**Self-driving transport robot for returned library books**

**Who and why**
- Large libraries move returned books from the return desk to the shelves by hand. Staff want a robot that carries an open book box, finds its own way and charges itself.
- Readers and staff follow its work on a tablet at the box.

**Volume and money**
- 400 a year.
- Works cost up to €9,000; all tooling together up to €60,000.

**Load and size**
- Payload 200 kg on the deck, including whatever holds the books.
- Box: at least 80 litres and 45 kg of books. Rim no higher than 1,000 mm; no book lower than 550 mm.
- At most 650 mm wide and 1,000 mm long; turns on the spot within a 1.2 m aisle.
- At most 95 kg empty, for the service van's lift.

**Driving**
- At least 0.9 m/s. Fully laden, it brakes to rest within 0.5 m.
- Ramps of 5%; door and lift sills up to 20 mm.
- Ten hours on a charge, with 12 km driven with a full book box.

**Surroundings and safety**
- Dry indoor floors, IP20, among the public.
- ISO 3691-4: people detected all round, stop functions to performance level d, an emergency stop within arm's reach from every side.

**Must fit**
- Existing charging docks: 29.4 V, 25 A, two contact pads of 32 x 26 mm, one above the other, 50 mm apart, their middle 130 mm above the floor.
- The tablet: 196 x 132 x 8 mm, 5 V.

**Service**
- The battery comes out without removing the book box.

**Our shop**
- We build mobile machinery, with our own machining, fabrication, painting and electrical assembly. Regular suppliers cover castings, forgings, extrusions, plastics, rubber, gears, springs, joinery, printed parts, circuit boards and catalogue components.

The designer's answer:

**A long body in a narrow aisle**

I start with the masses. My budget for the empty machine is 74.5 kg, but the wheel loads I calculate with add up to 822 N, or 84 kg. I use the heavier figure. About 12 kg of that is stand and box, which count as payload, so the laden machine weighs 72 + 200 = 272 kg.

The box settles the plan. With an inside of 436 x 758 x 278 mm, less the corner posts, it holds 90 litres. The base under it becomes 580 x 890 mm.

Two driven wheels can turn the body on the spot if their axle is near the middle. With the axle 38 mm behind the middle, the farthest shell corner sweeps 539 mm, a circle of 1.08 m. An axle at the rear, where the rear casters' wheels now run, would sweep 825 mm and miss the aisle. So the drive wheels go in the middle, with a caster at each corner.

The casters are bought, 125 mm in diameter. Larger wheels would climb sills better, but a 200 mm wheel with the same 38 mm trail sweeps 138 mm, and the battery tub's wall is 107 mm from the swivel.

**Grip that grows with the load**

Six wheels on a rigid frame lose their drive in the first hollow. Sprung drive wheels are the usual cure. I want to use 480 N of thrust, which at a friction of 0.6 needs 800 N on the drive wheels. Springs set to that would carry nearly all of the empty robot's 822 N and leave the casters nothing to steady it with.

So each side gets a bogie in two pieces on one pivot: a rocker with the drive wheel 158 mm behind it, and an arm whose caster wheel trails 144 mm ahead of it. The rocker's nose rests on the arm's pad, so the two share the load by their levers. I estimate 485 N on the drive wheels empty and 1,140 N laden. A light spring, 91 N as fitted, keeps the wheel down in hollows. The arm rises only 1 degree before it meets a rubber stop, so a heavy load at the front can't tip the frame far.

The pivot is one 30 mm S355 bar through both tub walls. At a journal's shoulder, 570 N from the drive wheel at 78 mm and 490 N from the caster at 59 mm make 73 N m. A side force of 340 N at the floor, 118 mm below and 158 mm behind, adds 40 N m to this and 54 N m at right angles to it. Together they make 126 N m, or 122 MPa in 21.9 mm. The 0.8 mm fillet raises this about 2.2 times, to 270 MPa, against a yield of 345 MPa. That leaves room for shocks of 1.3 times these loads.

**A motor behind a small wheel**

On a 5% ramp the laden robot needs 133 N for the slope, 53 N for rolling and 82 N to gain speed at 0.3 m/s²: 268 N, or 8.4 N m per wheel. I buy a 300 W, 24 V gearmotor with a 12:1 planetary gear, brake and safety encoder.

In line with the wheel, its 80 mm body would hang 22.5 mm above the floor, just over a 20 mm sill. I raise it by 30 mm and drive the wheel through spur gears of 20 and 30 teeth, module 1.5. The motor then clears the floor by 52.5 mm; beside the wheel, the gear case reaches down to 28 mm and the rocker to 30 mm.

In all the ratio is 18:1. The motor's 0.95 N m becomes 15 N m at the wheel at 88% efficiency, and 3,000 rpm becomes 1.09 m/s. At the peak the pinion loads the gearbox shaft with 1.4 kN, against the 3 kN it is rated for. The wheel has its own two 6204 bearings in a milled aluminium case, so the payload never reaches the gearbox. The wheel's load puts 570 x 25.5 / 14 = 1.04 kN on the outer one. A side force of 340 N in a turn on the spot adds 340 x 62.5 / 14 = 1.5 kN. The gear's peak force loads the inner one more, with 1.4 x 36 / 14 = 3.6 kN. With 2.0 kN from the wheel it carries at most 5.6 kN, within the static rating of about 6.5 kN.

**Seeing all round, and ten hours of it**

One 270 degree scanner leaves a blind quarter. Two at opposite corners cover the full circle if nothing blocks their plane, so I leave an open slot between the skirts and the shell. The scanners hang in it upside down, on brackets levelled by three studs. Ultrasonic sensors and two depth cameras watch above and below the plane.

The electronics draw up to 108 W. Ten hours through a 90% converter take 1,200 Wh, which a 50 Ah pack would spend before driving a metre. With books the robot weighs 135 kg and rolls at about 26 N, or 38 N at the battery; 12 km take 127 Wh. Together that is 1,327 Wh. A 65 Ah pack would hold 1,560 Wh when new, but only 1,248 Wh once aged to 80%. I choose 75 Ah, 1,800 Wh.

A stop opens two contactors in series and drops both brakes. The motor controller's logic stays powered. One stop button stands on the box's front wall and one at the rear of each side wall.

**Frame, skin and box at 400 a year**

The tooling limit decides the skin. An injection mould for an 890 x 574 mm shell would use up the whole sum, so shell and skirts are vacuum formed in 3 mm ABS and routed. This asks for draft, 3 degrees here, and open shapes. The front and rear skirts share one forming tool. Only small parts get moulds: corner bumpers, tablet holder, treads, deck cap and corner guards.

The frame is laser-cut and bent S235, welded in a jig: no dies, and most changes cost only a new cutting file. A folded tub of 2 mm sheet is its spine and holds the battery. Four turned posts, tied to the tub by bulkheads, take the payload. The 5 mm aluminium deck plate has two ribs beneath; I estimate 1.4 mm of sag under 200 kg.

The box is 9 mm plywood with a 12 mm floor, about 6 kg. In 1 mm steel it would weigh 8 kg and drum. A stand of 48 mm pine lifts the inside floor to 627 mm and the rim to 905 mm, and bolts straight into the posts. A wedge tilts the tablet back by 12 degrees.

**Cables, building and opening it again**

The electrics sit on one shelf under the shell, wired from above. Two side ducts take some of the long leads, and rubber grommets take others down through the shelf. The motor cables cross to the rockers in free bends, and a hand reaches their plugs through a 140 x 96 mm hatch, which a slotted cover then closes. The deck sockets stand on their own bracket, so the deck plate lifts off without disturbing their wiring.

The order is: weld and coat the frame; slide the rockers on from the sides, squeeze in their springs and add the caster arms; fit the electrics, scanners and harness; then battery, dock contacts, skirts, deck and shell; last, stand and box, wall by wall. The battery leaves through the rear after its skirt, plug and strap. The charging socket, disconnect switch and brake release lie behind a magnetic corner cover.

**The brief, line by line**

- **Payload:** 200 kg including stand and box; to be proved by a load test.
- **Box:** met, with 90 litres, 51 kg of books, rim at 905 mm and floor at 627 mm.
- **Size and turning:** met, at 580 x 890 mm and 1.08 m.
- **Mass:** 74.5 to 84 kg, under 95 either way; to be weighed.
- **Speed:** met, at 0.9 m/s. The drive could reach 1.09 m/s, but is capped for the sake of braking.
- **Braking:** from 1.09 m/s, 162 J at 480 N would give 0.34 m on the level, and 0.47 m down a 5% ramp. To be tested: in an emergency stop the motors lose their power, so the spring-applied brakes must give these 480 N, and the scanner's reaction time comes on top. On the ramp only 0.03 m would be left for it, so the drive is capped at 0.9 m/s and the safety controller trips at 0.95 m/s: 123 J at 347 N gives 0.35 m and leaves 0.15 m. That is 0.15 s for scanner, controller, relays and brakes together; their data must show it, and a brake torque of 0.83 N m at each motor.
- **Ramp:** met, 268 N of 480 N.
- **Sills:** missed from a standstill. I estimate that at a square 10 mm edge the front casters need a friction of 0.42 laden, and the drive wheels themselves 0.65; at 20 mm it is 0.62 and 1.08. The full height takes a run-up, to be tested. From rest it would take 280 mm drive wheels, which don't fit: may we lay 5% ramps at your sills?
- **Endurance:** met on paper, 1,327 of 1,800 Wh with a new pack and of 1,440 Wh once it has aged to 80%. Its well is full, so the pack has cells of 5.8 Ah in place of 5 Ah: 13 in parallel make 75 Ah. A ten-hour run must confirm it.
- **ISO 3691-4:** missed so far, and the rest to be tested. The scan plane lies at 199 mm and barely touches the top of a 200 mm test body lying on the floor. This is my largest open risk. The scanners and their slot must sit 8 mm lower, about all that the dock pads allow: at 191 mm the plane cuts the body 83 mm wide, enough for scanners that resolve 50 mm. What has to be worked out is the rear skirt's fixing: its tabs come down with the slot, and they hang only 1 mm above the battery's way out. Performance level d isn't shown either: the stop chain, from buttons and scanners to contactors and brakes, must be calculated to ISO 13849-1.
- **IP20:** missed so far, and the rest to be tested. Beside each scanner, between shelf and shell, a gap of almost 15 mm leads up from the scan slot. A foam strip 10 mm thick and 150 mm long, glued round the inside of the shell's corner just above the shelf, must close it. Open from beneath, the shelf's cable hatch would let a 12.5 mm finger through, so its cover has slots of at most 8 mm. A rubber plug shuts the 30 mm hole over the left rear caster; the right one lies 6.5 mm under the scanner's bracket. The finger openings must stay, to pull off the corner cover, so a hood welded to the shelf closes the room above them, with no gap over 10 mm. The grommets fail too: beside the dock's two 5 mm leads, a 26 mm mouth lets a 12.5 mm ball through, so they need slit membranes.
- **Stops in reach:** met by layout. The farthest spot on the shell's edge, on the right and 205 mm ahead of the middle, is 0.46 m from a button. Without the third one, on the left wall, it would be almost 0.6 m from the left rear, across the box.
- **Dock:** to be tested; heights and pads match. At 4 mm thick, the upper pad would lie 3.5 mm behind the skirt's face, and the dock's contact would have to reach into the window. Both pads are 10 mm thick, which brings the upper one 2.5 mm proud, enough for the scatter of a formed skirt.
- **Tablet, battery removal:** met by layout. The tray is 198 mm wide and 8.6 mm deep under its tabs, and a converter gives 5 V. The battery's top, at 152 mm, passes 3 mm under the rear beam.
- **Works cost and tooling:** not costed. The formed skin, sheet frame, timber box and catalogue drives serve them, but parts, labour and tools must be priced before release.

One hazard stays open. With 200 kg centred more than about 155 mm ahead of the middle, the frame nods onto its front stops. At 1.3 degrees the scan plane meets the floor some 9 m ahead. Behind the robot it rises 23 mm per metre, so even from 191 mm it passes over the lying test body beyond 0.4 m. A line printed across the deck must mark the limit for the load's centre: 150 mm ahead of the middle at rest, but less in a 480 N stop, where each 100 mm of height above the pivots counts as 18 mm further ahead. Its place has to be worked out for your loads: how high are they, and can they stay behind it?

The model that follows doesn't have the lower scanners and slot yet, nor the foam strips beside the scanners, the grommets' membranes or the line on the deck. I hold back its release until they are in it.

design.py (build123d, millimetres) builds the pieces and their assembly, and ends with product, the parts list, where each made piece names the folder of its shop programs. Its other words: bodies: what moves as one, the first standing still; joins: how the copies of a body hold; joints: a tree, each at 0 in the pose drawn; stops: copies that meet at the end of a range; couples: gears, screws, belts and cables; followers: pushed along until they touch; rolls: how it runs on the floor; springs: their two ends; cables: drawn only; order: each copy with the way it comes from, and how far; show: about six seconds of the product at work; along: threaded on before the wire is fixed; carries: the load of its use; yearly: how many are made in a year; spec: the ratings, loads, sizes and flows of such a product; drives: what moves each axis; tools: tool points with their payload; tolerances: datums, sizes and fits that matter, by piece. Part 1 of 4:

FILE: design.py
"""+y is forward, +x the robot's right."""

import functools
import math

from build123d import *


RIGHT, LEFT, FRONT, BACK, UP, DOWN = (1, 0, 0), (-1, 0, 0), (0, 1, 0), (0, -1, 0), (0, 0, 1), (0, 0, -1)
BOTH, CORNERS = (1, -1), [(1, 1), (-1, 1), (-1, -1), (1, -1)]
ON_BASE = (Align.CENTER, Align.CENTER, Align.MIN)

# Top shell. Its section runs round four corner centres: (radius, height, fillet).
LENGTH, WIDTH, DECK_Z = 890, 580, 352
CORNER_X, CORNER_Y, CORNER_R = 224, 382, 63  # leaves 6 all round each scanner
SHELL_Z, SHOULDER_Z, SKIN, DRAFT, TRIM = 215, 321, 3, 3, 8
LEAN = math.tan(math.radians(DRAFT))
SHELL_SECTION = [(CORNER_R + TRIM * LEAN, SHELL_Z - TRIM), (CORNER_R - (SHOULDER_Z - SHELL_Z) * LEAN, SHOULDER_Z, 14), (24, 328, 20), (10, DECK_Z, 9)]
WINDOW, WINDOW_Z, CAMERA_X, BUTTON_Y, BUTTON_PITCH = (50, 25), 280, 40, 30, 25
COVER_X, COVER_Y, COVER_Z, SEAM = -95, -250, 298, 1.5  # service cover at the rear left
OPENING_BEVEL = 15  # a disc cutter leaves the opening's upright edges at this angle
PRONG, PRONG_PLAY, FINGER_ROOM = 16, 0.5, (24, 20)  # a notch in the cover sits on a prong of the shelf, with room for a finger on each side
PLUG_PORT, NETWORK_PORT, PORT, PLUG_PITCH = (-139, 248), (-148, 132), (62, 34, 5), 30  # the ports under the box
LOAD_PORT, CAP_OVERSIZE, CAP_TAB = (30, 30, 4), 0.7, (3, 20, 15)
SHELL_SCREWS = [(i * 130, j * 200) for i in BOTH for j in BOTH]

# Skirts. Outline: (along, height, fillet); section: (depth from the rim, height, fillet).
SKIRT_EDGE, BOND = 6, 0.15  # the lights lie on a film of adhesive
SIDE_Z, SIDE_DEPTH, SIDE_TOP, END_Z, END_DEPTH, END_TOP = 66, 42, 186, 58, 25, 186
SIDE_RIM, END_RIM = WIDTH / 2 - SIDE_DEPTH, LENGTH / 2 - END_DEPTH
SIDE_OUTLINE = [(-172, SIDE_Z, 12), (172, SIDE_Z, 12), (196, 156, 50), (372, 161, 11), (372, SIDE_TOP, 11), (-333, SIDE_TOP, 11), (-333, 161, 11), (-196, 156, 50)]
SIDE_SECTION = [(-30, 50), (6, 50), (SIDE_DEPTH, 143, 20), (SIDE_DEPTH, 212), (-30, 212)]
SIDE_BOW, END_BOW = (156, 3000), (156, 600)  # seen from above: straight this far each way, then of this radius
END_OUTLINE = [(-93, END_Z, 10), (93, END_Z, 10), (108, 150, 45), (177, 157, 10), (177, END_TOP, 10), (-220, END_TOP, 10), (-220, 160, 10), (-108, 150, 45)]
END_SECTION = [(-30, 20), (10, 20), (END_DEPTH, 146, 80), (END_DEPTH, 212), (-30, 212)]
SIDE_SCREWS, END_SCREWS = [(-135, 160), (135, 160)], [(-60, 166), (60, 166)]
STAYS_Y, STAY_Z, STAY_TIP, STAY_GAP = (-125, 60), (55, 72), (73, 82), 1  # two stays back each side skirt's lower edge beside the wheel
DIMPLE_D, DIMPLE = 13, 3  # sinks the screws' heads into the skirts
SONAR_X, SONAR_Z, SONAR_PITCH, SONAR_D, SONAR_BODY = 131, 171, 24, 12, (42, 13, 18)
LIGHT_SECTION = [(0, 0), (2, 0), (2, 4), (14, 4, 1.5), (17, 1.5, 1), (17, 0), (19, 0), (19, 2, 3), (15, 5.5, 3), (0, 5.5, 1)]  # stays 8 under the scan plane
SIDE_LIGHT, FRONT_LIGHT, REAR_LIGHT, TAPE = 670, 370, 130, (10, 2)
SIDE_LIGHT_AT, SIDE_LIGHT_OUT, FRONT_LIGHT_AT, REAR_LIGHTS_AT = 12, 17, -21, (-135, 103)
BUMPER_R, BUMPER_Z, BUMPER_TOP, BUMPER_SCREWS = 54, 168, 191, [(10, 26), (32, 12)]

# Running gear
WHEEL_D, WHEEL_W, TRACK, AXLE_Y = 125, 32, 445, -38
AXLE_Z = WHEEL_D / 2
CASTER_X, FRONT_CASTER_Y, REAR_CASTER_Y, CASTER_H, TRAIL, FORK_GAP, FORK_T, STEM = 203, 302, -308, 155, 38, 40, 3, 28
# On each side a rocker with the drive wheel and an arm with the front caster share one pivot. The rocker's nose rests on the caster's pad, so
# the two work as a bogie and the grip grows with the load. The arm rises only by NOD, to a stop under the front load post: from there on the
# frame stands on the front casters themselves, and the rocker alone follows a hollow, pressed down by the spring on its tail.
PIVOT_Y, PIVOT_Z, PIVOT_D, PIVOT_PLAY, ROCK, NOD = 120, 118, 22, 0.1, 5, 1  # the play leaves room for the PA6 bushes to close as they are pressed in and swell
ROCKER_X, ROCKER_T, BOSS_R = 160, 8, 26  # outer face of the rocker
SLEEVE_IN, SLEEVE_OUT, SLEEVE_D, SLEEVE_COLLAR = 14, 20, 34, 40
BUSH_D, BUSH_GRIP, BUSH_FLANGE, CLIP_T, CLIP_GROOVE = 25, 0.06, 1.5, 1.2, (21, 1.5)  # DIN 471 groove
SHIM, END_PLAY, PIVOT_BAR = 1, 0.3, 30
PIVOT_FILLET = 0.8  # ground at the root of each journal; the bush's chamfer clears it
SHOULDER_X = ROCKER_X - SLEEVE_IN - BUSH_FLANGE - END_PLAY
ARM_X = ROCKER_X + SLEEVE_OUT + 2 * BUSH_FLANGE + SHIM + SLEEVE_IN  # outer face of the caster arm
CLIP_X = ARM_X + SLEEVE_OUT + BUSH_FLANGE + SHIM
SHAFT_END = CLIP_X + 5.5
PAD_BACK, PAD_Z, NOSE_Y, ARM_TIP = 47, CASTER_H + ROCKER_T, (258, 294), 288
COATS = 0.16  # the powder coats of nose and pad
JAW_Y, JAW_H = 273, 9  # a jaw under the rocker's nose catches the pad, so that the arm can't fall when the robot is lifted
JAW_Z = PIVOT_Z + (CASTER_H - PIVOT_Z) / math.cos(math.radians(ROCK)) - (JAW_Y - PIVOT_Y) * math.tan(math.radians(ROCK))
CASTER_PAD = [(-54, -34, 5), (-22, -PAD_BACK, 5), (4, -PAD_BACK, 5), (29, -20, 15), (29, 30, 20), (-28, 30, 15), (-54, -4, 8)]  # about the stem, x outward
BUFFER_D, BUFFER_H, BUFFER_NOTCH, STUD = 20, 15, (13, 9), (6, 10)
ARM_STOP_D, ARM_STOP_H = 25, 10
BUFFER_X = ROCKER_X - ROCKER_T / 2
SPRING_Y, SPRING_D, SPRING_WIRE, SPRING_COILS, SPRING_FREE, SPRING_H = -92, 32, 2.5, 8, 122, 75  # 91 N as fitted, 55 to 127 N over the travel
SEAT_FOOT, SEAT_T, SEAT_SPIGOT = (8, 1.5), 3, (26, 6)  # diameter, height
SPRING_Z = SHELL_Z - SEAT_T - SPRING_H

# Drive. Heights count outward from the rocker's outer face.
MODULE, PINION_TEETH, GEAR_TEETH, BACKLASH, PLANET_RATIO = 1.5, 20, 30, 0.1, 12
CENTRES = MODULE * (PINION_TEETH + GEAR_TEETH) / 2
MOTOR_RISE = 30
MOTOR_Y, MOTOR_Z = AXLE_Y + math.sqrt(CENTRES**2 - MOTOR_RISE**2), AXLE_Z + MOTOR_RISE
GEARBOX, STATOR, BRAKE, ENCODER = (62, -56, -ROCKER_T), (80, -112, -56), (70, -136, -112), (50, -150, -136)  # diameter, from, to
MOTOR_PILOT, MOTOR_PCD, MOTOR_PLUG = 32, 52, 11
MOTOR_SCREWS = [(CENTRES + i * MOTOR_PCD / math.sqrt(8), j * MOTOR_PCD / math.sqrt(8)) for i in BOTH for j in BOTH]
PINION_BORE, PINION_AT, PINION_W = 14, 7, 16
GEAR_BORE, GEAR_AT, GEAR_W, GEAR_HUB = 16, 8, 14, 27
KEY, KEY_DEPTH, KEY_ROOM, PINION_KEY, GEAR_KEY = 5, 3, 2.3, 14, 18  # DIN 6885
BEARING_BORE, BEARING_D, BEARING_W, BEARING_AT = 20, 47, 14, 30  # bearing 6204
BEARING_SEAT = BEARING_D - 0.01  # M7 in aluminium; the journal is k6
LIP_AT, RING_GROOVE, RING_T = BEARING_AT + 2 * BEARING_W, (49.5, 1.85), 1.75  # DIN 472 groove
HUB_NECK, SEAL_D, SEAL_W = 25, 37, 5  # radial shaft seal
CASE_OUTLINE = [(-32, -25, 28), (10, -41, 20), (64, -41, 8), (64, 41, 8), (10, 41, 20), (-32, 25, 28)]
CASE_H, CASE_BOSS, CASE_TOP, CASE_POCKET, GEAR_ROOM, PINION_ROOM = 33, 60, 63.5, 24.5, 52, 37
END_RECESS, HEAD_RECESS = (22, 29), (11, 6)  # diameter, depth
CASE_SCREWS, CASE_DOWELS, DOWEL, DOWEL_DEPTH = [(a, j * 33) for a in (14, 56) for j in BOTH], [(35, 33), (35, -33)], (5, 28), 22  # the dowels guide before the teeth meet
DOWEL_POSITION = 0.02  # tolerance zone of the dowels' holes
HUB_D, HUB_T, HUB_PILOT, HUB_PCD, HUB_SCREWS = 62, 8, 30, 48, 5
RIM_D, RIM_BORE, RIM_WEB, TREAD_R, CROWN = 112, 100, 6, 4, 0.4
WHEEL_AT = (TRACK - WHEEL_W) / 2 - ROCKER_X
HUB_FACE = WHEEL_AT + WHEEL_W - RIM_WEB
GEAR_KEY_AT, PINION_KEY_AT, END_THREAD = (GEAR_AT + BEARING_AT) / 2, PINION_AT + PINION_W / 2, 12

# Welded frame
THICK, PLATE, SHEET, CLEARANCE, WELD_GAP = 3, 2.5, 2, 50, 0.2
TUB_X, TUB_Y, SLOT_Y, ARCH, KEEL, WELL_Y = 96, 415, 384, (104, 156), 16, (-85, 45)
BEAM, SOCKET_ACCESS, TONGUE = (452, 56), 30, (40, 45)
BEAM_RELIEF, DOUBLER, DOUBLER_T = (37, 5), (40, 45, 3), 5
FIT_UP, TONGUE_ROOM, TONGUE_LEAD = 1, 3, (5, 12)  # play each way of tongues and posts in the shelf, a tongue's room beside the tub, its taper
CLEAT = (34, 30)
BULKHEAD_WINDOW, BULKHEAD_HOLE, BULKHEAD_HOLE_X, BULKHEAD_Z = (130, 92, 8), 56, 135, 281
TUB_WINDOW, TUB_WINDOWS_Y = (140, 90, 25), (115, 230)  # in the floor of the empty front well
SHELF_Z = SHELL_Z + SHEET
MAGNET_D, MAGNET_T, MAGNET_Z, MAGNET_EAR = 10, 3, (231, 284), (30, 77)  # low on the shelf's lips, and high on two ears
REAR_MAGNETS_X, SIDE_MAGNETS_Y = (-131, -105), (-263, -360)
SHELF_R = CORNER_R - (SKIN + MAGNET_T) / math.cos(math.radians(DRAFT))
SHELF_LIP, SHELF_LIPS, HATCH = 24, (600, 280), (140, 96, 15)  # a hand reaches the motors' plugs through the hatch
HATCH_GRIP, HATCH_SLOTS = 0.4, [(10, 36, 8), (34, 28, 8), (20, -36, 4), (-20, -36, 4), (-50, -28, 4), (-58, -28, 4)]  # a slot for each motor lead: its place from the hatch's middle, and its width
HOOD = (50, 36, 26)  # over the finger openings: reach from the corner's centre, half width, height
SIDE_SHELF_Z, SIDE_SHELF_L, CARRIER_Z = 172, 310, 181
LOAD_X, LOAD_Y, LOAD_D, LOAD_SPIGOT, LOAD_FOOT, LOAD_THREAD = 194, 275, 25, 18, 12, 24
REAR_BUFFER_Y, FRONT_BUFFER_Y = 0, LOAD_Y  # under a rib and under the front bulkhead
RIB, RIBS_Y, BRACE = (123, SHELL_Z - SIDE_SHELF_Z), (-140, REAR_BUFFER_Y, 140, SLOT_Y - PLATE / 2), (95, 120)
LOAD_PLATE, PLATE_WINDOW, PLATE_WINDOWS_Y = (452, 768, 5), (130, 70, 20), (-195, -95, 95, 195)
DECK_RIB, DECK_RIB_X, DECK_RIB_SCREWS, DECK_RIB_THREAD = (12, 536, 30), 90, (-250, -125, 0, 125, 250), 13
LOAD_Z = DECK_Z - SKIN - LOAD_PLATE[2]
PLATE_SCREW_X, PLATE_SCREW_Y = 110, 292
CLINCH_HOLE, CLEAR = {5: 6.4, 6: 8.7}, {3: 3.4, 4: 4.5, 5: 5.5, 6: 6.6, 10: 11, 12: 13}
BATTERY, BATTERY_PAD, STRAP_Y, STRAP_Z, STRAP_GAP = (182, 300, 96), 4, -407.5, 105, 0.3
BATTERY_PLUG, PLUG_NOSE, BATTERY_PLUG_AT = (40, 20, 30), (30, 14, 12), (50, 139)  # on the rear face, above the strap
CUSHION, CUSHION_ROOM, LINER = (150, 30, 10), 7, (150, 30, 4)  # foam behind, beside and on the battery
BATTERY_Y, BATTERY_Z = WELL_Y[0] - BATTERY[1] / 2, CLEARANCE + SHEET + BATTERY_PAD
DOCK_Z, DOCK_PITCH, CONTACT, CONTACT_T = 130, 50, (32, 26, 3), 10  # the upper pad stands 2.5 proud of the skirt
INSULATOR, INSULATOR_BASE, INSULATOR_H, DOCK_SCREW_X, LUG = (72, 84, 5), 6, 20, 27, (10, 12)
SHANK, SHANK_PLAY, LUG_T, WASHER_T = (16, 11, 4), 0.2, 1, 1.2
SHANK_L, SHANK_HOLE = INSULATOR_H + SHANK_PLAY, (SHANK[0] + SHANK_PLAY, SHANK[1] + SHANK_PLAY, SHANK[2])
CONTACTS = [(0, j * DOCK_PITCH / 2) for j in BOTH]

# Sensors and electrics
SCANNER_X, SCANNER_Y, SCANNER_Z, SCANNER_H, SCANNER_R, SCANNER_W, SCANNER_BACK = 226, 384, 162, 152, 46, 102, 57
SCANNER_SCREWS, SCANNER_STUDS = [(j * 36, z) for j in BOTH for z in (250, 290)], [(-30, 66), (-30, -66), (-88, 0)]
SCANNER_UPRIGHT, FORK_ROOT = (90, 302), -66  # width and top
SCANNER_FOOT = [(FORK_ROOT, 54, 3), (-19, 54, 3), (-19, 77, 6), (-45, 77, 6), (-74, 60, 10), (-97, 8, 6)]  # half of the fork that reaches round the scanner
STUD_L, NUT_H, LEVELLING = 20, 4.7, 1.8  # the foot is set up or down on each stud, between two nuts
SCANNER_FOOT_Z = SHELF_Z + LEVELLING + NUT_H
CAMERA, CAMERA_Y, CAMERA_SCREW, CAMERA_FEET = (64, 30, 24), 410, 22, (-50, 50)
BUTTON_X, BUTTON_FEET, FOOT, FOOT_SCREW = -274, (-16, 16), 28, 14
CHARGE_AT, CHARGE_Z, CHARGE_PITCH, CHARGE_FEET = (-182, -403), 265, 42, (-45, 45)
RAIL_Y, RAIL_L, RAIL_W, RAIL_H, RAIL_SCREWS, DEVICE_D = -190, 488, 35, 7.5, (-190, 0, 190), 84  # EN 60715 top-hat rail
DEVICES = {  # width, height, places along the rail
    "Power controller": (22, 76, [-229]), "Safety controller": (68, 82, [-182]), "Brake relay": (16, 70, [-138, -120]), "Surge protector": (18, 66, [-101]),
    "Converter": (40, 80, [-70]), "Supply block": (32, 64, [-32]), "Terminal block": (28, 52, [0]), "Breaker": (18, 74, [25]), "Charge diode": (36, 80, [54]),
    "Fuse block": (36, 66, [92]), "Latching relay": (36, 68, [130]), "Contactor": (45, 80, [172, 220]),
}
CONTROLLER_AT, CONTROLLER, CONTROLLER_PITCH = (125, 160), (140, 140, 28), 124
ROUTER_AT, ROUTER, ROUTER_PITCH = (128, -30), (89, 113, 28), 130
COMPUTER_AT, COMPUTER, COMPUTER_PITCH, TRAY_H, TRAY_PITCH = (-133, -40), (112, 117, 50), 95, 16, (50, 162)
SPEAKER_AT, SPEAKER_PITCH, SPEAKER_H, EAR = (140, 352), 82, 28, 3
BOARD_AT, BOARD, BOARD_PITCH, STANDOFF = (-10, 170), (80, 120, 1.6), (70, 110), 10
BOARD_PLUGS = {
    "sonar 1": (-22, -46), "light 1": (-7, -46), "light 2": (8, -46), "sonar 2": (23, -46), "light 3": (-22, -36), "supply": (23, -36),
    "sonar 3": (-22, 46), "light 4": (-7, 46), "sonar 4": (8, 46), "light 5": (23, 46), "speaker": (23, 36), "serial": (-22, 36),
}
DUCT_X, DUCT_Y, DUCT, DUCT_PITCH = 261, -112, (28, 220, 48), 160
GROMMET_D, GROMMETS = 32, {"battery": (-55, -362), "rear": (0, -362), "front": (0, 352), "dock": (0, 75)}
SMALL_GROMMET_D, SMALL_GROMMET, SONAR_HOLE_Y = 14, (200, 362), 402
PLUGS = [(PLUG_PORT[0] + i * PLUG_PITCH / 2, PLUG_PORT[1]) for i in BOTH]
SOCKET_BRACKET_X, SOCKET_BRACKET_Y, SOCKET_FEET_Y, SOCKET_TOP = (-177, -108), (116, 263), (162, 218), LOAD_Z - 2
SOCKET_FEET = [(SOCKET_BRACKET_X[0] + FOOT_SCREW + 4, y) for y in SOCKET_FEET_Y]
SOCKET_NECK, SOCKET_H, SOCKET_BODY, INSERT_D, INSERT_H = (16, 10), 12.5, 6, 8, 8
CODINGS = {"A": (8, 1, 2), "D": (4, 2, 1.4), "T": (4, 3, 1)}  # IEC 61076-2: poles, keys and their width, so that no plug enters another socket

# Stand and book box
BOX_W, BOX_L, BOX_Z, BOX_H, PLY, FLOOR = 454, 776, 615, 290, 9, 12
TIMBER, GUSSET, GUSSET_L = 48, 42, 42
POST_TOP = 845
POST_Y, RIM_Z = BOX_L / 2 - PLY - TIMBER / 2, BOX_Z + BOX_H
SIDE_RAIL, CROSS_RAIL = 2 * POST_Y - TIMBER, 2 * LOAD_X - TIMBER
RAIL_SCREW_Z, WALL_SCREW_Z, FLOOR_SCREW_X, FLOOR_SCREW_Y = (15, 33), (25, 200), (-60, 60), (-220, 0, 220)
SIDE_SCREW_DROP = 10  # the side walls' screws pass under those of the ends
NOTCH_PLAY, NOTCH_R, NOTCH_LEAD = 1.5, 4.5, 3  # the floor's notches round the posts
GUARD_LEG, GUARD_H, GUARD_T, GUARD_R, GUARD_RIB, GUARD_RIBS_AT = 46, 56, 4, 10, (8, 1.5), (11, 28)
TABLET_X, TABLET_BOARD, TABLET_BOARD_Z, TABLET_PITCH, TABLET_SCREW_Z = 128, (100, 90, 12), 880, (68, 34), 875
HOLDER, HOLDER_RISE, HOLDER_TILT, TABLET, TABLET_PLUG = (204, 128, 14), 76, 12, (196, 132, 8), 32
SCREEN = (176, 116, 0.8)
HOLDER_WALL, HOLDER_TAB, HOLDER_SCREWS, WEDGE = 3, (6, 40, 2.4), [(-18, 0), (18, 0)], (96, 60, 20)
STOP_X, STOP_Y, STOP_Z = -110, -250, 819  # one stop on the front wall and one at the rear of each side wall, their buttons upward just under the rim
STOP_BOX, STOP_PITCH, STOP_BUTTON_OFF, STOP_LEAD_OFF, STOP_LEAD_PITCH = (68, 68, 56), 90, 35, 10, 28
LEAD_X, LEAD_OFF, CLIPS_Z = TABLET_X - TABLET[0] / 2 - 48, 5, (645, 830)  # the tablet's lead on the front wall
CHARGER, CHARGER_Z, TIE_Z = (46, 26, 115), 475, (491, 545)
TIE, TIE_TAIL, RAIL_TIE_Y, RAIL_TIE_Z = (4.8, 1.3), 32, 222, 7


# Outlines and holes

def outline(corners):
    """A face through corners (x, y) or (x, y, fillet radius)."""
    spots, ends, edges = [Vector(c[:2]) for c in corners], [], []
    for k, (p, corner) in enumerate(zip(spots, corners)):
        r = corner[2] if len(corner) > 2 else 0
        a, b = (spots[k - 1] - p).normalized(), (spots[(k + 1) % len(spots)] - p).normalized()
        half = math.radians(a.get_angle(b)) / 2
        ends.append((p + a * (r / math.tan(half)), p + b * (r / math.tan(half))))
        if r:
            edges.append(Edge.make_three_point_arc(ends[k][0], p + (a + b).normalized() * (r / math.sin(half) - r), ends[k][1]))
    edges += [Edge.make_line(ends[k - 1][1], ends[k][0]) for k in range(len(ends))]
    face = Face(Wire(edges))
    return face if face.normal_at().Z > 0 else -face


def inset(corners, by):
    """Anticlockwise corners moved inward, with their fillets."""
    moved = []
    for k, corner in enumerate(corners):
        p, r = Vector(corner[:2]), corner[2] if len(corner) > 2 else 0
        a, b = (p - Vector(corners[k - 1][:2])).normalized(), (Vector(corners[(k + 1) % len(corners)][:2]) - p).normalized()
        q = p + Vector(-a.Y - b.Y, a.X + b.X) * (by / (1 + a.dot(b)))
        moved.append((q.X, q.Y, r and r - by * math.copysign(1, a.cross(b).Z)))
    return moved


def folded(path, t):
    """The section of a sheet that lies left of the path and is bent at a radius of one thickness."""
    spots = [Vector(p) for p in path]
    ways = [(b - a).normalized() for a, b in zip(spots, spots[1:])]
    near = [path[0], *[(*p, 2 * t if a.cross(b).Z > 0 else t) for p, a, b in zip(path[1:], ways, ways[1:])], path[-1]]
    first, last = [(p.X - w.Y * t, p.Y + w.X * t) for p, w in ((spots[0], ways[0]), (spots[-1], ways[-1]))]
    far = [inset(near[k - 1:k + 2], t)[1] for k in range(1, len(near) - 1)]
    return outline([*near, last, *far[::-1], first])


def turned(profile):
    """The half section (radius, z) of a round piece."""
    return Plane.XZ * outline(profile)


def disc(d, z0, z1, at=((0, 0),), mode=Mode.ADD):
    """Adds a cylinder along z to the piece being built."""
    with Locations(*[(x, y, z0) for x, y in at]):
        Cylinder(d / 2, z1 - z0, align=ON_BASE, mode=mode)


def bore(d, z0, z1, at=((0, 0),)):
    disc(d, z0, z1, at, Mode.SUBTRACT)


def hole(at, along, d, depth, countersink=0):
    return {"at": tuple(at), "along": along, "d": d, "depth": depth, "countersink": countersink}


def drill(holes):
    """Cuts a table of holes into the piece being built."""
    tools = []
    for h in holes:
        r, sink = h["d"] / 2, h["countersink"] / 2
        mouth = [(sink, 0), (r, sink - r)] if sink else [(r, 0)]
        tools.append(Plane(h["at"], z_dir=h["along"]) * Solid.revolve(turned([(0, 0), *mouth, (r, h["depth"]), (0, h["depth"])]), 360, Axis.Z))
    add(tools, mode=Mode.SUBTRACT)


def grid(dx, dy, about=(0, 0)):
    """The corners of a hole pattern; a pitch of 0 gives a pair."""
    return [(about[0] + i * dx / 2, about[1] + j * dy / 2) for i in BOTH[:1 + bool(dx)] for j in BOTH[:1 + bool(dy)]]


def circle(d, count):
    return [(d / 2 * math.cos(k * math.tau / count), d / 2 * math.sin(k * math.tau / count)) for k in range(count)]


def facing(at, way, x=None):
    """The place at a point, with z along the way."""
    return Location(Plane(at, x_dir=x, z_dir=way))


def drive_place(side):
    """On a wheel's axis at its rocker's outer face: z outward, x toward the motor."""
    return facing((side * ROCKER_X, AXLE_Y, AXLE_Z), (side, 0, 0), (0, MOTOR_Y - AXLE_Y, MOTOR_RISE))


def on_rocker(spots):
    """Points of the gear case as (y, z) on the rocker."""
    return [tuple((drive_place(1) * Pos(*p)).position)[1:] for p in spots]


def on_shelf(place, spots):
    return [tuple((place * Pos(*p)).position)[:2] for p in spots]


TURNS = (Location(), Rot(0, 0, 180))
SCANNERS = [turn * Pos(SCANNER_X, -SCANNER_Y) * Rot(0, 0, -45) for turn in TURNS]
CAMERA_PANEL = Pos(0, CAMERA_Y, SHELF_Z) * Rot(0, 0, 180)
BUTTON_PANEL = Pos(BUTTON_X, BUTTON_Y, SHELF_Z) * Rot(0, 0, -90)
CHARGE_PANEL = Pos(*CHARGE_AT, SHELF_Z)
COVER_CORNER = Pos(-CORNER_X, -CORNER_Y) * Rot(0, 0, -135)
SCANNER_SEATS = [p for place in SCANNERS for p in on_shelf(place, SCANNER_STUDS)]
SHELF_FIXINGS = {  # what is screwed to the main shelf: the thickness of its foot, and its screws
    "rail": (1, [(x, RAIL_Y) for x in RAIL_SCREWS]),
    "ducts": (2, grid(2 * DUCT_X, DUCT_PITCH, (0, DUCT_Y))),
    "controller": (EAR, grid(CONTROLLER_PITCH, CONTROLLER_PITCH, CONTROLLER_AT)),
    "router": (EAR, grid(0, ROUTER_PITCH, ROUTER_AT)),
    "speaker": (EAR, grid(0, SPEAKER_PITCH, SPEAKER_AT)),
    "tray": (SHEET, grid(*TRAY_PITCH, COMPUTER_AT)),
    "cameras": (SHEET, on_shelf(CAMERA_PANEL, [(x, FOOT_SCREW) for x in CAMERA_FEET])),
    "buttons": (THICK, on_shelf(BUTTON_PANEL, [(x, FOOT_SCREW) for x in BUTTON_FEET])),
    "charge": (THICK, on_shelf(CHARGE_PANEL, [(x, FOOT_SCREW) for x in CHARGE_FEET])),
    "sockets": (THICK, SOCKET_FEET),
}


# Shell, skirts and lights

@functools.cache
def shell_body(wall=0):
    """The top shell as a solid with its trimming allowance; with a wall, the room inside it."""
    low = SHELL_Z - TRIM
    section = Plane.XZ * outline(inset([(-wall, low), *SHELL_SECTION, (-wall, DECK_Z)], wall))
    with BuildPart() as body:
        with Locations((0, 0, low + wall)):
            Box(2 * CORNER_X, 2 * CORNER_Y, DECK_Z - low - 2 * wall, align=ON_BASE)
        for k, (i, j) in enumerate(CORNERS):
            centre = (i * CORNER_X, j * CORNER_Y, 0)
            start = Pos(centre) * Rot(0, 0, 90 * k) * section
            revolve(start, Axis(centre, UP), 90)
            extrude(start, 2 * (CORNER_X if k % 2 else CORNER_Y), dir=Vector(BACK).rotate(Axis.Z, 90 * k))
    return body.part


def cover_zone():
    """The block that holds the corner cover."""
    return Pos(COVER_X - SEAM, COVER_Y - SEAM, COVER_Z - SEAM) * Solid.make_box(250, 250, 150, Plane((-250, -250, -150)))


def opening_plan(z):
    """The opening for the corner cover at that height."""
    r, flare = CORNER_R - SKIN / 2 - (z - SHELL_Z) * LEAN, math.tan(math.radians(OPENING_BEVEL))
    rear = [(COVER_X + out * flare, -CORNER_Y - r - out) for out in (TRIM, -TRIM)]
    side = [(-CORNER_X - r - out, COVER_Y + out * flare) for out in (-TRIM, TRIM)]
    return Pos(0, 0, z) * outline([*rear, *side, (side[1][0], rear[0][1])])


def make_top_shell():
    with BuildPart() as shell:
        add(shell_body())
        add(shell_body(SKIN), mode=Mode.SUBTRACT)
        split(bisect_by=Plane.XY.offset(SHELL_Z))
        loft([opening_plan(SHELL_Z - TRIM), opening_plan(COVER_Z)], ruled=True, mode=Mode.SUBTRACT)
        with BuildSketch(Plane.XY.offset(DECK_Z)):
            with Locations(PLUG_PORT, Pos(*NETWORK_PORT) * Rot(0, 0, 90)):
                RectangleRounded(*PORT)
            with GridLocations(2 * LOAD_X, 2 * LOAD_Y, 2, 2):
                RectangleRounded(*LOAD_PORT)
            with Locations(*SHELL_SCREWS):
                Circle(CLEAR[6] / 2)
        extrude(amount=-SKIN, mode=Mode.SUBTRACT)
        with BuildSketch(Plane.XZ.offset(-LENGTH / 2)):
            with Locations(*grid(2 * CAMERA_X, 0, (0, WINDOW_Z))):
                SlotOverall(*WINDOW)
        extrude(amount=20, mode=Mode.SUBTRACT)
        with BuildSketch(Plane.YZ.offset(-WIDTH / 2)):
            with Locations((BUTTON_Y, WINDOW_Z)):
                SlotOverall(*WINDOW)
        extrude(amount=20, mode=Mode.SUBTRACT)
    return shell.part


def make_corner_cover():
    with BuildPart() as cover:
        add(shell_body())
        add(shell_body(SKIN), mode=Mode.SUBTRACT)
        split(bisect_by=Plane.XY.offset(SHELL_Z))
        add(cover_zone(), mode=Mode.INTERSECT)
        with Locations(COVER_CORNER * Pos(CORNER_R, 0, SHELL_Z)):
            Box(CORNER_R, PRONG + 2 * PRONG_PLAY, SHEET, align=ON_BASE, mode=Mode.SUBTRACT)
    return cover.part


@functools.cache
def skirt_body(side, wall=0):
    """A side or end skirt as a solid, x along it, y up and z outward; with a wall, the room inside it."""
    corners, section, (straight, bow) = (SIDE_OUTLINE, SIDE_SECTION, SIDE_BOW) if side else (END_OUTLINE, END_SECTION, END_BOW)
    profile = Plane.ZY * outline(inset(section, wall))
    with BuildPart() as body:
        extrude(profile, straight, both=True)
        for i in BOTH:
            revolve(Pos(i * straight, 0) * profile, Axis((i * straight, 0, -bow), (0, i, 0)), 10)
        extrude(Pos(0, 0, -TRIM) * outline(inset(corners, wall)), SIDE_DEPTH + 2 * TRIM, taper=DRAFT, mode=Mode.INTERSECT)
        edges = [e for face in body.faces() if face.normal_at().Z > 0.5 for e in face.edges()]
        fillet([e for e in edges if sum(e.is_same(other) for other in edges) == 1], SKIRT_EDGE - wall)
        depth, screws, r = *((SIDE_DEPTH, SIDE_SCREWS) if side else (END_DEPTH, END_SCREWS)), DIMPLE_D / 2 + wall * math.tan(math.pi / 8)
        with Locations(*[(*p, depth - DIMPLE - wall) for p in screws]):
            Cone(r, r + DIMPLE, DIMPLE, align=ON_BASE, mode=Mode.SUBTRACT)
    return body.part


SONAR_EYES = [p for i in BOTH for p in grid(SONAR_PITCH, 0, (i * SONAR_X, SONAR_Z))]
DOCK_WINDOW = (CONTACT[0] + 3, CONTACT[1] + 3, 4.5)


def make_side_skirt():
    with BuildPart() as skirt:
        add(skirt_body(side=True))
        add(skirt_body(side=True, wall=SKIN), mode=Mode.SUBTRACT)
        split(bisect_by=Plane.XY)
        bore(CLEAR[6], 0, SIDE_DEPTH + 1, SIDE_SCREWS)
    return skirt.part


def make_rear_skirt():
    with BuildPart() as skirt:
        add(skirt_body(side=False))
        add(skirt_body(side=False, wall=SKIN), mode=Mode.SUBTRACT)
        split(bisect_by=Plane.XY)
        bore(CLEAR[6], 0, END_DEPTH + 1, END_SCREWS)
        bore(SONAR_D + 0.5, 0, END_DEPTH + 1, SONAR_EYES)
    return skirt.part


def make_front_skirt():
    with BuildPart() as skirt:
        add(make_rear_skirt())
        with BuildSketch():
            with Locations(*grid(0, DOCK_PITCH, (0, DOCK_Z))):
                RectangleRounded(*DOCK_WINDOW)
        extrude(amount=END_DEPTH + 1, mode=Mode.SUBTRACT)
    return skirt.part


def make_diffuser(length):
    with BuildPart() as diffuser:
        extrude(Plane.YZ * outline(LIGHT_SECTION), length / 2, both=True)
    return diffuser.part


def bumper_body(wall=0):
    plan = [(-2, -8, 5), (BUMPER_R, -8, 5), (BUMPER_R, BUMPER_R, BUMPER_R - 4), (-2, BUMPER_R, 5)]
    with BuildPart() as body:
        extrude(Pos(0, 0, BUMPER_Z) * outline(inset(plan, wall)), BUMPER_TOP - BUMPER_Z - wall, taper=1.5)
        fillet(body.edges().group_by(Axis.Z)[-1], 1 if wall else 3)
    return body.part


def make_corner_bumper():
    """About the corner's centre: a hood on the end carrier, with an apron round its outside."""
    inner = BUMPER_R - SKIN - 0.5
    with BuildPart() as bumper:
        add(bumper_body())
        add(bumper_body(SKIN), mode=Mode.SUBTRACT)
        extrude(Pos(0, 0, BUMPER_Z) * outline([(-10, -10), (inner, -10), (inner, inner, inner - 4), (-10, inner)]), CARRIER_Z - BUMPER_Z, taper=1.5, mode=Mode.SUBTRACT)
        with Locations(*[(*p, CARRIER_Z) for p in BUMPER_SCREWS]):
            Cone(3.5, 3.7, BUMPER_TOP - SKIN - CARRIER_Z, align=ON_BASE)
            Cone(1.4, 1.25, 7.5, align=ON_BASE, mode=Mode.SUBTRACT)
    return bumper.part


def make_deck_cap():
    with BuildPart() as cap:
        with BuildSketch():
            RectangleRounded(PORT[0] + 4, PORT[1] + 4, PORT[2] + 2)
        extrude(amount=2)
        with BuildSketch():
            RectangleRounded(PORT[0] + CAP_OVERSIZE, PORT[1] + CAP_OVERSIZE, PORT[2] + CAP_OVERSIZE / 2)
        extrude(amount=-SKIN, taper=10)
        with BuildSketch():
            RectangleRounded(PORT[0] - 5, PORT[1] - 5, 2.5)
        extrude(amount=-SKIN, mode=Mode.SUBTRACT)
        t, y, top = CAP_TAB[0], CAP_TAB[1] / 2, 2 + CAP_TAB[2]
        extrude(Plane.YZ.offset(t - PORT[0] / 2) * outline([(-y, 2), (y, 2), (y, top, 6), (-y, top, 6)]), t / 2, both=True)  # pull tab
    return cap.part


# Frame

TONGUES = grid(2 * (TUB_X + TONGUE_ROOM) + TONGUE[0], 2 * LOAD_Y)  # the bulkheads reach through the shelf into the open wheel bays


def make_tub():
    """The battery wells, with an arch for the motors, a keel between these, and a seat for the rear beam."""
    with BuildPart() as tub:
        extrude(Plane.XZ * folded([(-TUB_X, SHELL_Z), (-TUB_X, CLEARANCE), (TUB_X, CLEARANCE), (TUB_X, SHELL_Z)], SHEET), TUB_Y, both=True)
        with BuildSketch(Plane.YZ):
            with Locations((MOTOR_Y, ARCH[1] / 2)):
                RectangleRounded(*ARCH, 35)
            with Locations((REAR_CASTER_Y, SHELL_Z)):
                Rectangle(BEAM[1] + 0.4, 2 * (SHELL_Z - CASTER_H))
            with Locations((TUB_Y, SHELL_Z), (-TUB_Y, SHELL_Z)):
                Rectangle(2 * (TUB_Y - SLOT_Y), 2 * (SHELL_Z - CARRIER_Z + THICK))
            with Locations((PIVOT_Y, PIVOT_Z)):
                Circle(PIVOT_BAR / 2 + WELD_GAP)
            with Locations((STRAP_Y, STRAP_Z)):
                Circle(CLEAR[5] / 2)
        extrude(amount=TUB_X, both=True, mode=Mode.SUBTRACT)
        with Locations((0, MOTOR_Y, CLEARANCE)):
            Box(KEEL, ARCH[0], SHEET, align=ON_BASE)
        with BuildSketch(Plane.XY.offset(CLEARANCE)):
            with Locations(*[(0, y) for y in TUB_WINDOWS_Y]):
                RectangleRounded(*TUB_WINDOW)
        extrude(amount=SHEET, mode=Mode.SUBTRACT)
    return tub.part


def make_well_wall():
    x, low = TUB_X - SHEET - WELD_GAP, CLEARANCE + SHEET
    with BuildPart() as wall:
        with BuildSketch():
            Polygon((-x, SHELL_Z), (-x, low + 4), (4 - x, low), (x - 4, low), (x, low + 4), (x, SHELL_Z), align=None)
            with Locations(*grid(90, 0, (0, 145))):
                RectangleRounded(60, 90, 15, mode=Mode.SUBTRACT)
        extrude(amount=SHEET)
    return wall.part


def make_rear_beam():
    """One corner is relieved so that the rear scanner hangs free, and the opposite one so that the beam goes in either way round."""
    y, high = BEAM[1] / 2, SHELL_Z - CASTER_H
    with BuildPart() as beam:
        extrude(Plane.YZ * folded([(-y, high), (-y, 0), (y, 0), (y, high)], PLATE), BEAM[0] / 2, both=True)
        bore(CLEAR[12], 0, PLATE, grid(2 * CASTER_X, 0))
        with Locations(*[turn * Pos(BEAM[0] / 2, -y, high) for turn in TURNS]):
            Box(2 * BEAM_RELIEF[0], y, 2 * BEAM_RELIEF[1], mode=Mode.SUBTRACT)
    return beam.part


def make_beam_doubler():
    """Lies in the rear beam under a caster's nut, and is welded to both walls. It takes the stem's pull when the caster strikes a sill."""
    with BuildPart() as doubler:
        with BuildSketch():
            RectangleRounded(*DOUBLER)
        extrude(amount=DOUBLER_T)
        bore(CLEAR[12], 0, DOUBLER_T)
    return doubler.part


def make_dock_plate():
    with BuildPart() as plate:
        with BuildSketch():
            with Locations((0, CLEARANCE)):
                Rectangle(2 * TUB_X, CARRIER_Z - THICK - CLEARANCE, align=(Align.CENTER, Align.MIN))
        extrude(amount=PLATE)
        bore(36, 0, PLATE, grid(0, DOCK_PITCH, (0, DOCK_Z)))
        bore(CLINCH_HOLE[5], 0, PLATE, grid(2 * DOCK_SCREW_X, 0, (0, DOCK_Z)))
    return plate.part


def make_main_shelf():
    """The roof of the scan slot, which carries the electrics. Its lips follow the shell's draft."""
    flat = SHELF_R - 2 * SHEET * math.tan(math.radians(45 + DRAFT / 2)) - 1
    with BuildPart() as shelf:
        with BuildSketch():
            RectangleRounded(2 * (CORNER_X + flat), 2 * (CORNER_Y + flat), flat)
            with Locations(*SCANNERS):
                RectangleRounded(2 * SCANNER_BACK + 4, SCANNER_W + 4, 3, mode=Mode.SUBTRACT)
            with Locations(*TONGUES):
                Rectangle(TONGUE[0] + 2 * FIT_UP, PLATE + FIT_UP, mode=Mode.SUBTRACT)
            with Locations((0, MOTOR_Y)):
                RectangleRounded(*HATCH, mode=Mode.SUBTRACT)
            with Locations(COVER_CORNER * Pos(CORNER_R - SKIN, 0)):
                RectangleRounded(2 * FINGER_ROOM[0], PRONG + 2 * FINGER_ROOM[1], 4, mode=Mode.SUBTRACT)
            with Locations(COVER_CORNER):
                RectangleRounded(CORNER_R - PRONG_PLAY, PRONG, 1.5, align=(Align.MIN, Align.CENTER))
        extrude(amount=SHEET)
        lips = [(k, 0, SHELF_LIPS[k % 2], SHELF_LIP) for k in range(4)]
        for k, along, length, high in (*lips, (2, -SIDE_MAGNETS_Y[1], *MAGNET_EAR), (3, REAR_MAGNETS_X[1], *MAGNET_EAR)):
            edge = (CORNER_X, CORNER_Y)[k % 2] + SHELF_R
            lip = folded([(edge - 10, 0), (edge, 0), (edge - high * LEAN, high)], SHEET)
            extrude(Rot(0, 0, 90 * k) * Pos(0, along) * (Plane.XZ * lip), length / 2, both=True)
        bore(5, 0, SHEET, SCANNER_SEATS)
        bore(CLINCH_HOLE[5], 0, SHEET, [p for _, spots in SHELF_FIXINGS.values() for p in spots])
        bore(CLINCH_HOLE[6], 0, SHEET, grid(2 * BUFFER_X, 0, (0, FRONT_BUFFER_Y)))
        bore(4.2, 0, SHEET, grid(*BOARD_PITCH, BOARD_AT))
        bore(LOAD_FOOT + 2 * FIT_UP, 0, SHEET, grid(2 * LOAD_X, 2 * LOAD_Y))
        bore(SEAT_FOOT[0] + WELD_GAP, 0, SHEET, grid(2 * BUFFER_X, 0, (0, SPRING_Y)))
        bore(SOCKET_ACCESS, 0, SHEET, grid(2 * CASTER_X, 0, (0, REAR_CASTER_Y)))
        bore(GROMMET_D, 0, SHEET, GROMMETS.values())
        bore(SMALL_GROMMET_D, 0, SHEET, [p for turn in TURNS for p in on_shelf(turn, [SMALL_GROMMET])])
        bore(12, 0, SHEET, on_shelf(Pos(*SPEAKER_AT), [(0, 0), *circle(36, 6)]))
    return shelf.part


def make_side_shelf():
    """The floor of the scan slot above a drive wheel; the side skirt is screwed to its flange."""
    edge = WIDTH / 2 - DIMPLE - SKIN
    with BuildPart() as shelf:
        extrude(Plane.XZ * folded([(edge, SIDE_SHELF_Z - 24), (edge, SIDE_SHELF_Z), (TUB_X, SIDE_SHELF_Z)], SHEET), SIDE_SHELF_L / 2, both=True)
        with BuildSketch(Plane.XY.offset(SIDE_SHELF_Z)):
            with Locations(*grid(0, 150, (170, 0))):
                RectangleRounded(90, 100, 15)
            with Locations((BUFFER_X, REAR_BUFFER_Y)):
                Circle(CLINCH_HOLE[6] / 2)
        extrude(amount=-SHEET, mode=Mode.SUBTRACT)
        drill([hole((edge, y, z), LEFT, CLINCH_HOLE[5], SHEET) for y, z in SIDE_SCREWS])
    return shelf.part


def make_rib():
    """Stands out from the tub's wall under the main shelf, and holds up a side shelf or an end carrier."""
    with BuildPart() as rib:
        with BuildSketch():
            Rectangle(*RIB, align=Align.MIN)
            with Locations((BUFFER_X - TUB_X, 0)):
                RectangleRounded(BUFFER_NOTCH[0], 2 * BUFFER_NOTCH[1], 2, mode=Mode.SUBTRACT)
        extrude(amount=PLATE)
    return rib.part


def make_brace():
    """Takes the payload's braking force from the front bulkhead to the tub's wall."""
    with BuildPart() as brace:
        extrude(outline([(0, 0), (BRACE[0], 0), (BRACE[0], 12, 6), (12, BRACE[1], 6), (0, BRACE[1])]), PLATE)
    return brace.part


def make_cleat():
    """Laps on a bulkhead's tongue and is slid up to the tub's wall before welding, which takes up the scatter of the tub's width."""
    with BuildPart() as cleat:
        extrude(outline([(0, 0), (CLEAT[0], 0, 4), CLEAT, (0, CLEAT[1])]), PLATE)
    return cleat.part


def make_skirt_stay():
    """Stands out from the tub's wall, and takes a kick on the side skirt before this can reach the wheel. x is outward, y up."""
    (d0, z0), (d1, z1, _) = SIDE_SECTION[1:3]
    lean = math.atan2(d1 - d0, z1 - z0)
    tip = [(SIDE_RIM + d0 + (z - z0) * math.tan(lean) - (SKIN + STAY_GAP) / math.cos(lean), z, 2) for z in STAY_TIP]
    with BuildPart() as stay:
        extrude(outline([(TUB_X, STAY_Z[0]), (SIDE_RIM - 30, STAY_Z[0], 15), (SIDE_RIM - 4, STAY_TIP[0], 8), *tip,
                         (SIDE_RIM - 22, STAY_TIP[1], 15), (SIDE_RIM - 40, STAY_Z[1], 15), (TUB_X, STAY_Z[1])]), THICK)
    return stay.part


def make_finger_hood():
    """Closes the room over the finger openings, so that a finger reaches only the corner cover. x runs outward from the corner's centre."""
    (far, half, high), near = HOOD, CORNER_R - SKIN - FINGER_ROOM[0] - SHEET - 1
    plan = [(near - 1, -half), (far - 12, -half), (far, 12 - half), (far, half - 12), (far - 12, half), (near - 1, half)]
    with BuildPart() as hood:
        extrude(Plane.XZ * folded([(far, high), (near, high), (near, 0)], SHEET), half, both=True)
        extrude(Pos(0, 0, -1) * outline(plan), high + 2, mode=Mode.INTERSECT)
    return hood.part


def make_end_carrier():
    """Drawn at the front. Two tabs take the end skirt, and an ear the corner bumper."""
    edge, ear, nose = LENGTH / 2 - DIMPLE - SKIN, CORNER_X + BUMPER_R - 7, END_RIM - 1
    plan = [(-170, SLOT_Y, 5), (ear, SLOT_Y, 2), (ear, nose, 30), (-170, nose, 5)]
    with BuildPart() as carrier:
        extrude(Pos(0, 0, CARRIER_Z) * outline(plan), -THICK)
        for x, _ in END_SCREWS:
            extrude(Plane.YZ.offset(x) * folded([(edge, CARRIER_Z - 24), (edge, CARRIER_Z), (nose, CARRIER_Z)], THICK), 20, both=True)
        drill([hole((x, edge, z), BACK, CLINCH_HOLE[5], THICK) for x, z in END_SCREWS])
        bore(SMALL_GROMMET_D, CARRIER_Z - THICK, CARRIER_Z, grid(2 * SONAR_X, 0, (0, SONAR_HOLE_Y)))
        bore(4, CARRIER_Z - THICK, CARRIER_Z, on_shelf(Pos(CORNER_X, CORNER_Y), BUMPER_SCREWS))
    return carrier.part


def make_bulkhead():
    """Drawn at the front. Its tapered tongues drop through the shelf, clear of the tub; then two load posts are pushed against its laser-cut edges."""
    y, half, low = LOAD_Y - PLATE / 2, TONGUE[0] / 2, SHELF_Z - TONGUE[1]
    flank = [(half - TONGUE_LEAD[0], low), (half, low + TONGUE_LEAD[1]), (half, SHELF_Z)]
    tongue = outline([*flank, *[(-x, z) for x, z in flank[::-1]]])
    with BuildPart() as bulkhead:
        extrude(Plane.YZ * folded([(PLATE_SCREW_Y + 10, LOAD_Z), (y, LOAD_Z), (y, SHELF_Z)], PLATE), LOAD_X - LOAD_D / 2, both=True)
        with BuildSketch(Plane.XZ.offset(-y)):
            with Locations((0, BULKHEAD_Z)):
                RectangleRounded(*BULKHEAD_WINDOW)
            with Locations(*grid(2 * BULKHEAD_HOLE_X, 0, (0, BULKHEAD_Z))):
                Circle(BULKHEAD_HOLE / 2)
            with Locations(*grid(2 * BUFFER_X, 0, (0, SHELF_Z))):
                RectangleRounded(BUFFER_NOTCH[0], 2 * BUFFER_NOTCH[1], 2)
        extrude(amount=-PLATE, mode=Mode.SUBTRACT)
        for x, _ in TONGUES[::2]:
            extrude(Pos(x, y) * (Plane.XZ * tongue), PLATE, dir=FRONT)
        bore(CLINCH_HOLE[5], LOAD_Z - PLATE, LOAD_Z, grid(2 * PLATE_SCREW_X, 0, (0, PLATE_SCREW_Y)))
    return bulkhead.part


LOAD_H, LOAD_SHOULDER = DECK_Z - SHELF_Z, LOAD_Z - SHELF_Z
LOAD_POST = [(LOAD_FOOT / 2 - 0.5, -1.5), (LOAD_FOOT / 2, -1), (LOAD_FOOT / 2, 0), (LOAD_D / 2, 0), (LOAD_D / 2, LOAD_SHOULDER),
             (LOAD_SPIGOT / 2, LOAD_SHOULDER), (LOAD_SPIGOT / 2, LOAD_H - 1), (LOAD_SPIGOT / 2 - 1, LOAD_H)]


def make_load_post():
    with BuildPart() as post:
        revolve(turned([(0, LOAD_POST[0][1]), *LOAD_POST, (0, LOAD_H)]))
        bore(10, LOAD_H - LOAD_THREAD, LOAD_H)
        bore(8.5, LOAD_H - LOAD_THREAD - 5, LOAD_H)
        bore(STUD[0], LOAD_POST[0][1], STUD[1])  # for a caster arm's stop
        bore(STUD[0] - 1, LOAD_POST[0][1], STUD[1] + 3)
    return post.part


def bored(profile, d):
    """Closes an outer profile by a through bore with lead-in chamfers."""
    r, z0, z1 = d / 2, profile[0][1], profile[-1][1]
    return turned([*profile, (r + 0.5, z1), (r, z1 - 0.5), (r, z0 + 0.5), (r + 0.5, z0)])


RIB_SCREWS = [(i * DECK_RIB_X, y) for i in BOTH for y in DECK_RIB_SCREWS]
PLATE_SINKS = [hole((x, y, LOAD_PLATE[2]), DOWN, CLEAR[5], LOAD_PLATE[2], 11.2) for x, y in grid(2 * PLATE_SCREW_X, 2 * PLATE_SCREW_Y) + RIB_SCREWS]

def make_load_plate(drilled=True):
    """Carries no lead: the deck sockets stand free in its ports, and it lifts off them."""
    with BuildPart() as plate:
        with BuildSketch():
            RectangleRounded(*LOAD_PLATE[:2], 6)
            with GridLocations(2 * LOAD_X, 2 * LOAD_Y, 2, 2):
                Circle(LOAD_SPIGOT / 2 + 0.5, mode=Mode.SUBTRACT)
            with Locations(*[(0, y) for y in PLATE_WINDOWS_Y]):
                RectangleRounded(*PLATE_WINDOW, mode=Mode.SUBTRACT)
            with Locations(PLUG_PORT, Pos(*NETWORK_PORT) * Rot(0, 0, 90)):
                RectangleRounded(*PORT, mode=Mode.SUBTRACT)
        extrude(amount=LOAD_PLATE[2])
        if drilled:
            drill(PLATE_SINKS)
            bore(5, 0, LOAD_PLATE[2], SHELL_SCREWS)
    return plate.part


def make_deck_rib():
    """A flat bar on edge under the load plate, from bulkhead to bulkhead. On two of them the deck sags 1.4 under 200 kg."""
    with BuildPart() as rib:
        Box(*DECK_RIB, align=(Align.CENTER, Align.CENTER, Align.MAX))
        bore(5, -DECK_RIB_THREAD, 0, [(0, y) for y in DECK_RIB_SCREWS])
        bore(4.2, -DECK_RIB_THREAD - 3, 0, [(0, y) for y in DECK_RIB_SCREWS])
    return rib.part


STRAP_FACE = BATTERY_Y - BATTERY[1] / 2 - CUSHION_ROOM - STRAP_Y


def make_battery_strap():
    """Its screws spring the ears out against the tub's walls."""
    x, y = TUB_X - SHEET - STRAP_GAP, STRAP_FACE
    with BuildPart() as strap:
        extrude(folded([(x, -9), (x, y), (-x, y), (-x, -9)], THICK), 20, both=True)
        drill([hole((i * x, 0, 0), (-i, 0, 0), CLINCH_HOLE[5], THICK) for i in BOTH])
    return strap.part


PAD_OUTLINE = [(i * (BATTERY[0] / 2 - 5), j * (BATTERY[1] / 2 - 5), 8) for i, j in CORNERS]


def make_battery_pad():
    with BuildPart() as pad:
        extrude(outline(PAD_OUTLINE), BATTERY_PAD)
    return pad.part


def make_dock_insulator():
    with BuildPart() as insulator:
        with BuildSketch():
            RectangleRounded(*INSULATOR)
        extrude(amount=INSULATOR_BASE)
        with BuildSketch():
            with Locations(*CONTACTS):
                RectangleRounded(*CONTACT)
        extrude(amount=INSULATOR_H)
        with BuildSketch():
            with Locations(*CONTACTS):
                RectangleRounded(*SHANK_HOLE)
        extrude(amount=INSULATOR_H, mode=Mode.SUBTRACT)
        bore(CLEAR[5], 0, INSULATOR_BASE, grid(2 * DOCK_SCREW_X, 0))
    return insulator.part


def make_dock_contact():
    """Pad and shank are one piece. The flat shank keys it in the insulator and stands proud behind, where the lug is screwed on metal to metal."""
    with BuildPart() as contact:
        with BuildSketch():
            RectangleRounded(*CONTACT)
        extrude(amount=CONTACT_T)
        with BuildSketch():
            RectangleRounded(*SHANK)
        extrude(amount=-SHANK_L)
        bore(5, -SHANK_L, END_THREAD - SHANK_L)
        bore(4.2, -SHANK_L, END_THREAD + 3 - SHANK_L)
    return contact.part


# Brackets on the main shelf

def make_scanner_bracket():
    """Stands on three studs, by which the scan plane is levelled."""
    (width, top), z = SCANNER_UPRIGHT, SCANNER_FOOT_Z
    with BuildPart() as bracket:
        extrude(Pos(0, 0, z) * outline([*SCANNER_FOOT, *[(x, -y, *r) for x, y, *r in SCANNER_FOOT[::-1]]]), THICK)
        extrude(Plane.XZ * folded([(FORK_ROOT, z), (-SCANNER_BACK, z), (-SCANNER_BACK, top)], THICK), width / 2, both=True)
        drill([hole((-SCANNER_BACK, *p), LEFT, CLEAR[5], THICK) for p in SCANNER_SCREWS])
        bore(CLEAR[5], z, z + THICK, SCANNER_STUDS)
    return bracket.part


def panel(width, height, feet, holes, t=THICK):
    """An angle whose face looks toward -y, with holes (x, diameter) at the given height."""
    with BuildPart() as angle:
        extrude(Plane.YZ * folded([(0, height + 18), (0, 0), (FOOT, 0)], t), width / 2, both=True)
        fillet(angle.edges().filter_by(Axis.Y).group_by(Axis.Z)[-1], 4)
        bore(CLEAR[5], 0, t, [(x, FOOT_SCREW) for x in feet])
        drill([hole((x, 0, height), FRONT, d, t) for x, d in holes])
    return angle.part


def make_camera_bracket():
    holes = [(i * CAMERA_X + x, d) for i in BOTH for x, d in ((-CAMERA_SCREW, CLEAR[3]), (0, 16), (CAMERA_SCREW, CLEAR[3]))]
    return panel(144, WINDOW_Z - SHELF_Z, CAMERA_FEET, holes, SHEET)


def make_button_bracket():
    return panel(56, WINDOW_Z - SHELF_Z, BUTTON_FEET, [(i * BUTTON_PITCH / 2, 16.2) for i in BOTH])  # IEC 60947 panel holes


def make_charge_bracket():
    return panel(120, CHARGE_Z - SHELF_Z, CHARGE_FEET, [(-CHARGE_PITCH, 16.2), (0, 22.3), (CHARGE_PITCH, 22.3)])  # IEC 60947 panel holes


def make_socket_bracket():
    """Holds the three deck sockets under the load plate. A driver reaches the screws of its foot through its top."""
    (x0, x1), (y0, y1) = SOCKET_BRACKET_X, SOCKET_BRACKET_Y
    with BuildPart() as bracket:
        extrude(Plane.XZ.offset(-y0) * folded([(x1, SOCKET_TOP), (x0, SOCKET_TOP), (x0, SHELF_Z), (x0 + FOOT, SHELF_Z)], THICK), y1 - y0, dir=FRONT)
        bore(CLEAR[5], SHELF_Z, SHELF_Z + THICK, SOCKET_FEET)
        bore(10, SOCKET_TOP - THICK, SOCKET_TOP, SOCKET_FEET)
        bore(SOCKET_NECK[0] + 0.2, SOCKET_TOP - THICK, SOCKET_TOP, [*PLUGS, NETWORK_PORT])
    return bracket.part


def make_computer_tray():
    y, foot = COMPUTER[1] / 2 + 8, TRAY_PITCH[1] / 2 + 9
    with BuildPart() as tray:
        hat = [(-foot, 0), (-y, 0), (-y, TRAY_H - SHEET), (y, TRAY_H - SHEET), (y, 0), (foot, 0)]
        extrude(Plane.YZ * folded(hat, SHEET), COMPUTER[0] / 2, both=True)
        bore(CLEAR[5], 0, SHEET, grid(*TRAY_PITCH))
        bore(CLEAR[3], 0, TRAY_H, grid(COMPUTER_PITCH, 0))
        bore(60, 0, TRAY_H)
    return tray.part


def make_interface_board():
    with BuildPart() as board:
        Box(*BOARD, align=ON_BASE)
        bore(3.2, 0, BOARD[2], grid(*BOARD_PITCH))
    return board.part


def make_hatch_cover():
    """Routed from 5 mm sheet and pressed into the hatch's trim. The motors' leads slip into its slots from the edges."""
    with BuildPart() as cover:
        with BuildSketch():
            RectangleRounded(HATCH[0] + 4, HATCH[1] + 4, HATCH[2] + 2)
        extrude(amount=2)
        with BuildSketch():
            RectangleRounded(HATCH[0] - 4 + HATCH_GRIP, HATCH[1] - 4 + HATCH_GRIP, HATCH[2] - 2)
        extrude(amount=-3)
        with BuildSketch(Plane.XY.offset(-3)):
            for x, y, width in HATCH_SLOTS:
                with Locations((x, y + math.copysign(30, y))):
                    SlotCenterToCenter(60, width, rotation=90)
        extrude(amount=5, mode=Mode.SUBTRACT)
    return cover.part


# Rockers and drives

def stop_height(y, face_z, d=BUFFER_D, travel=ROCK):
    """The height of a back that meets the face of a buffer at the end of its travel."""
    arm, angle = abs(y - PIVOT_Y) + d / 2, math.radians(travel)
    return PIVOT_Z + (face_z - PIVOT_Z) * math.cos(angle) - arm * math.sin(angle)


STRIKER_Z = stop_height(LOAD_Y, SHELL_Z - ARM_STOP_H, SEAT_SPIGOT[0] - 6, NOD) - SEAT_T - SEAT_SPIGOT[1]


def seat_notch(y, z):
    """Cuts the notch that locates a spring seat on a plate's upper edge."""
    with Locations((y, z)):
        Box(SEAT_FOOT[0] + WELD_GAP, 2 * SEAT_FOOT[1] + 1, ROCKER_T, align=ON_BASE, mode=Mode.SUBTRACT)
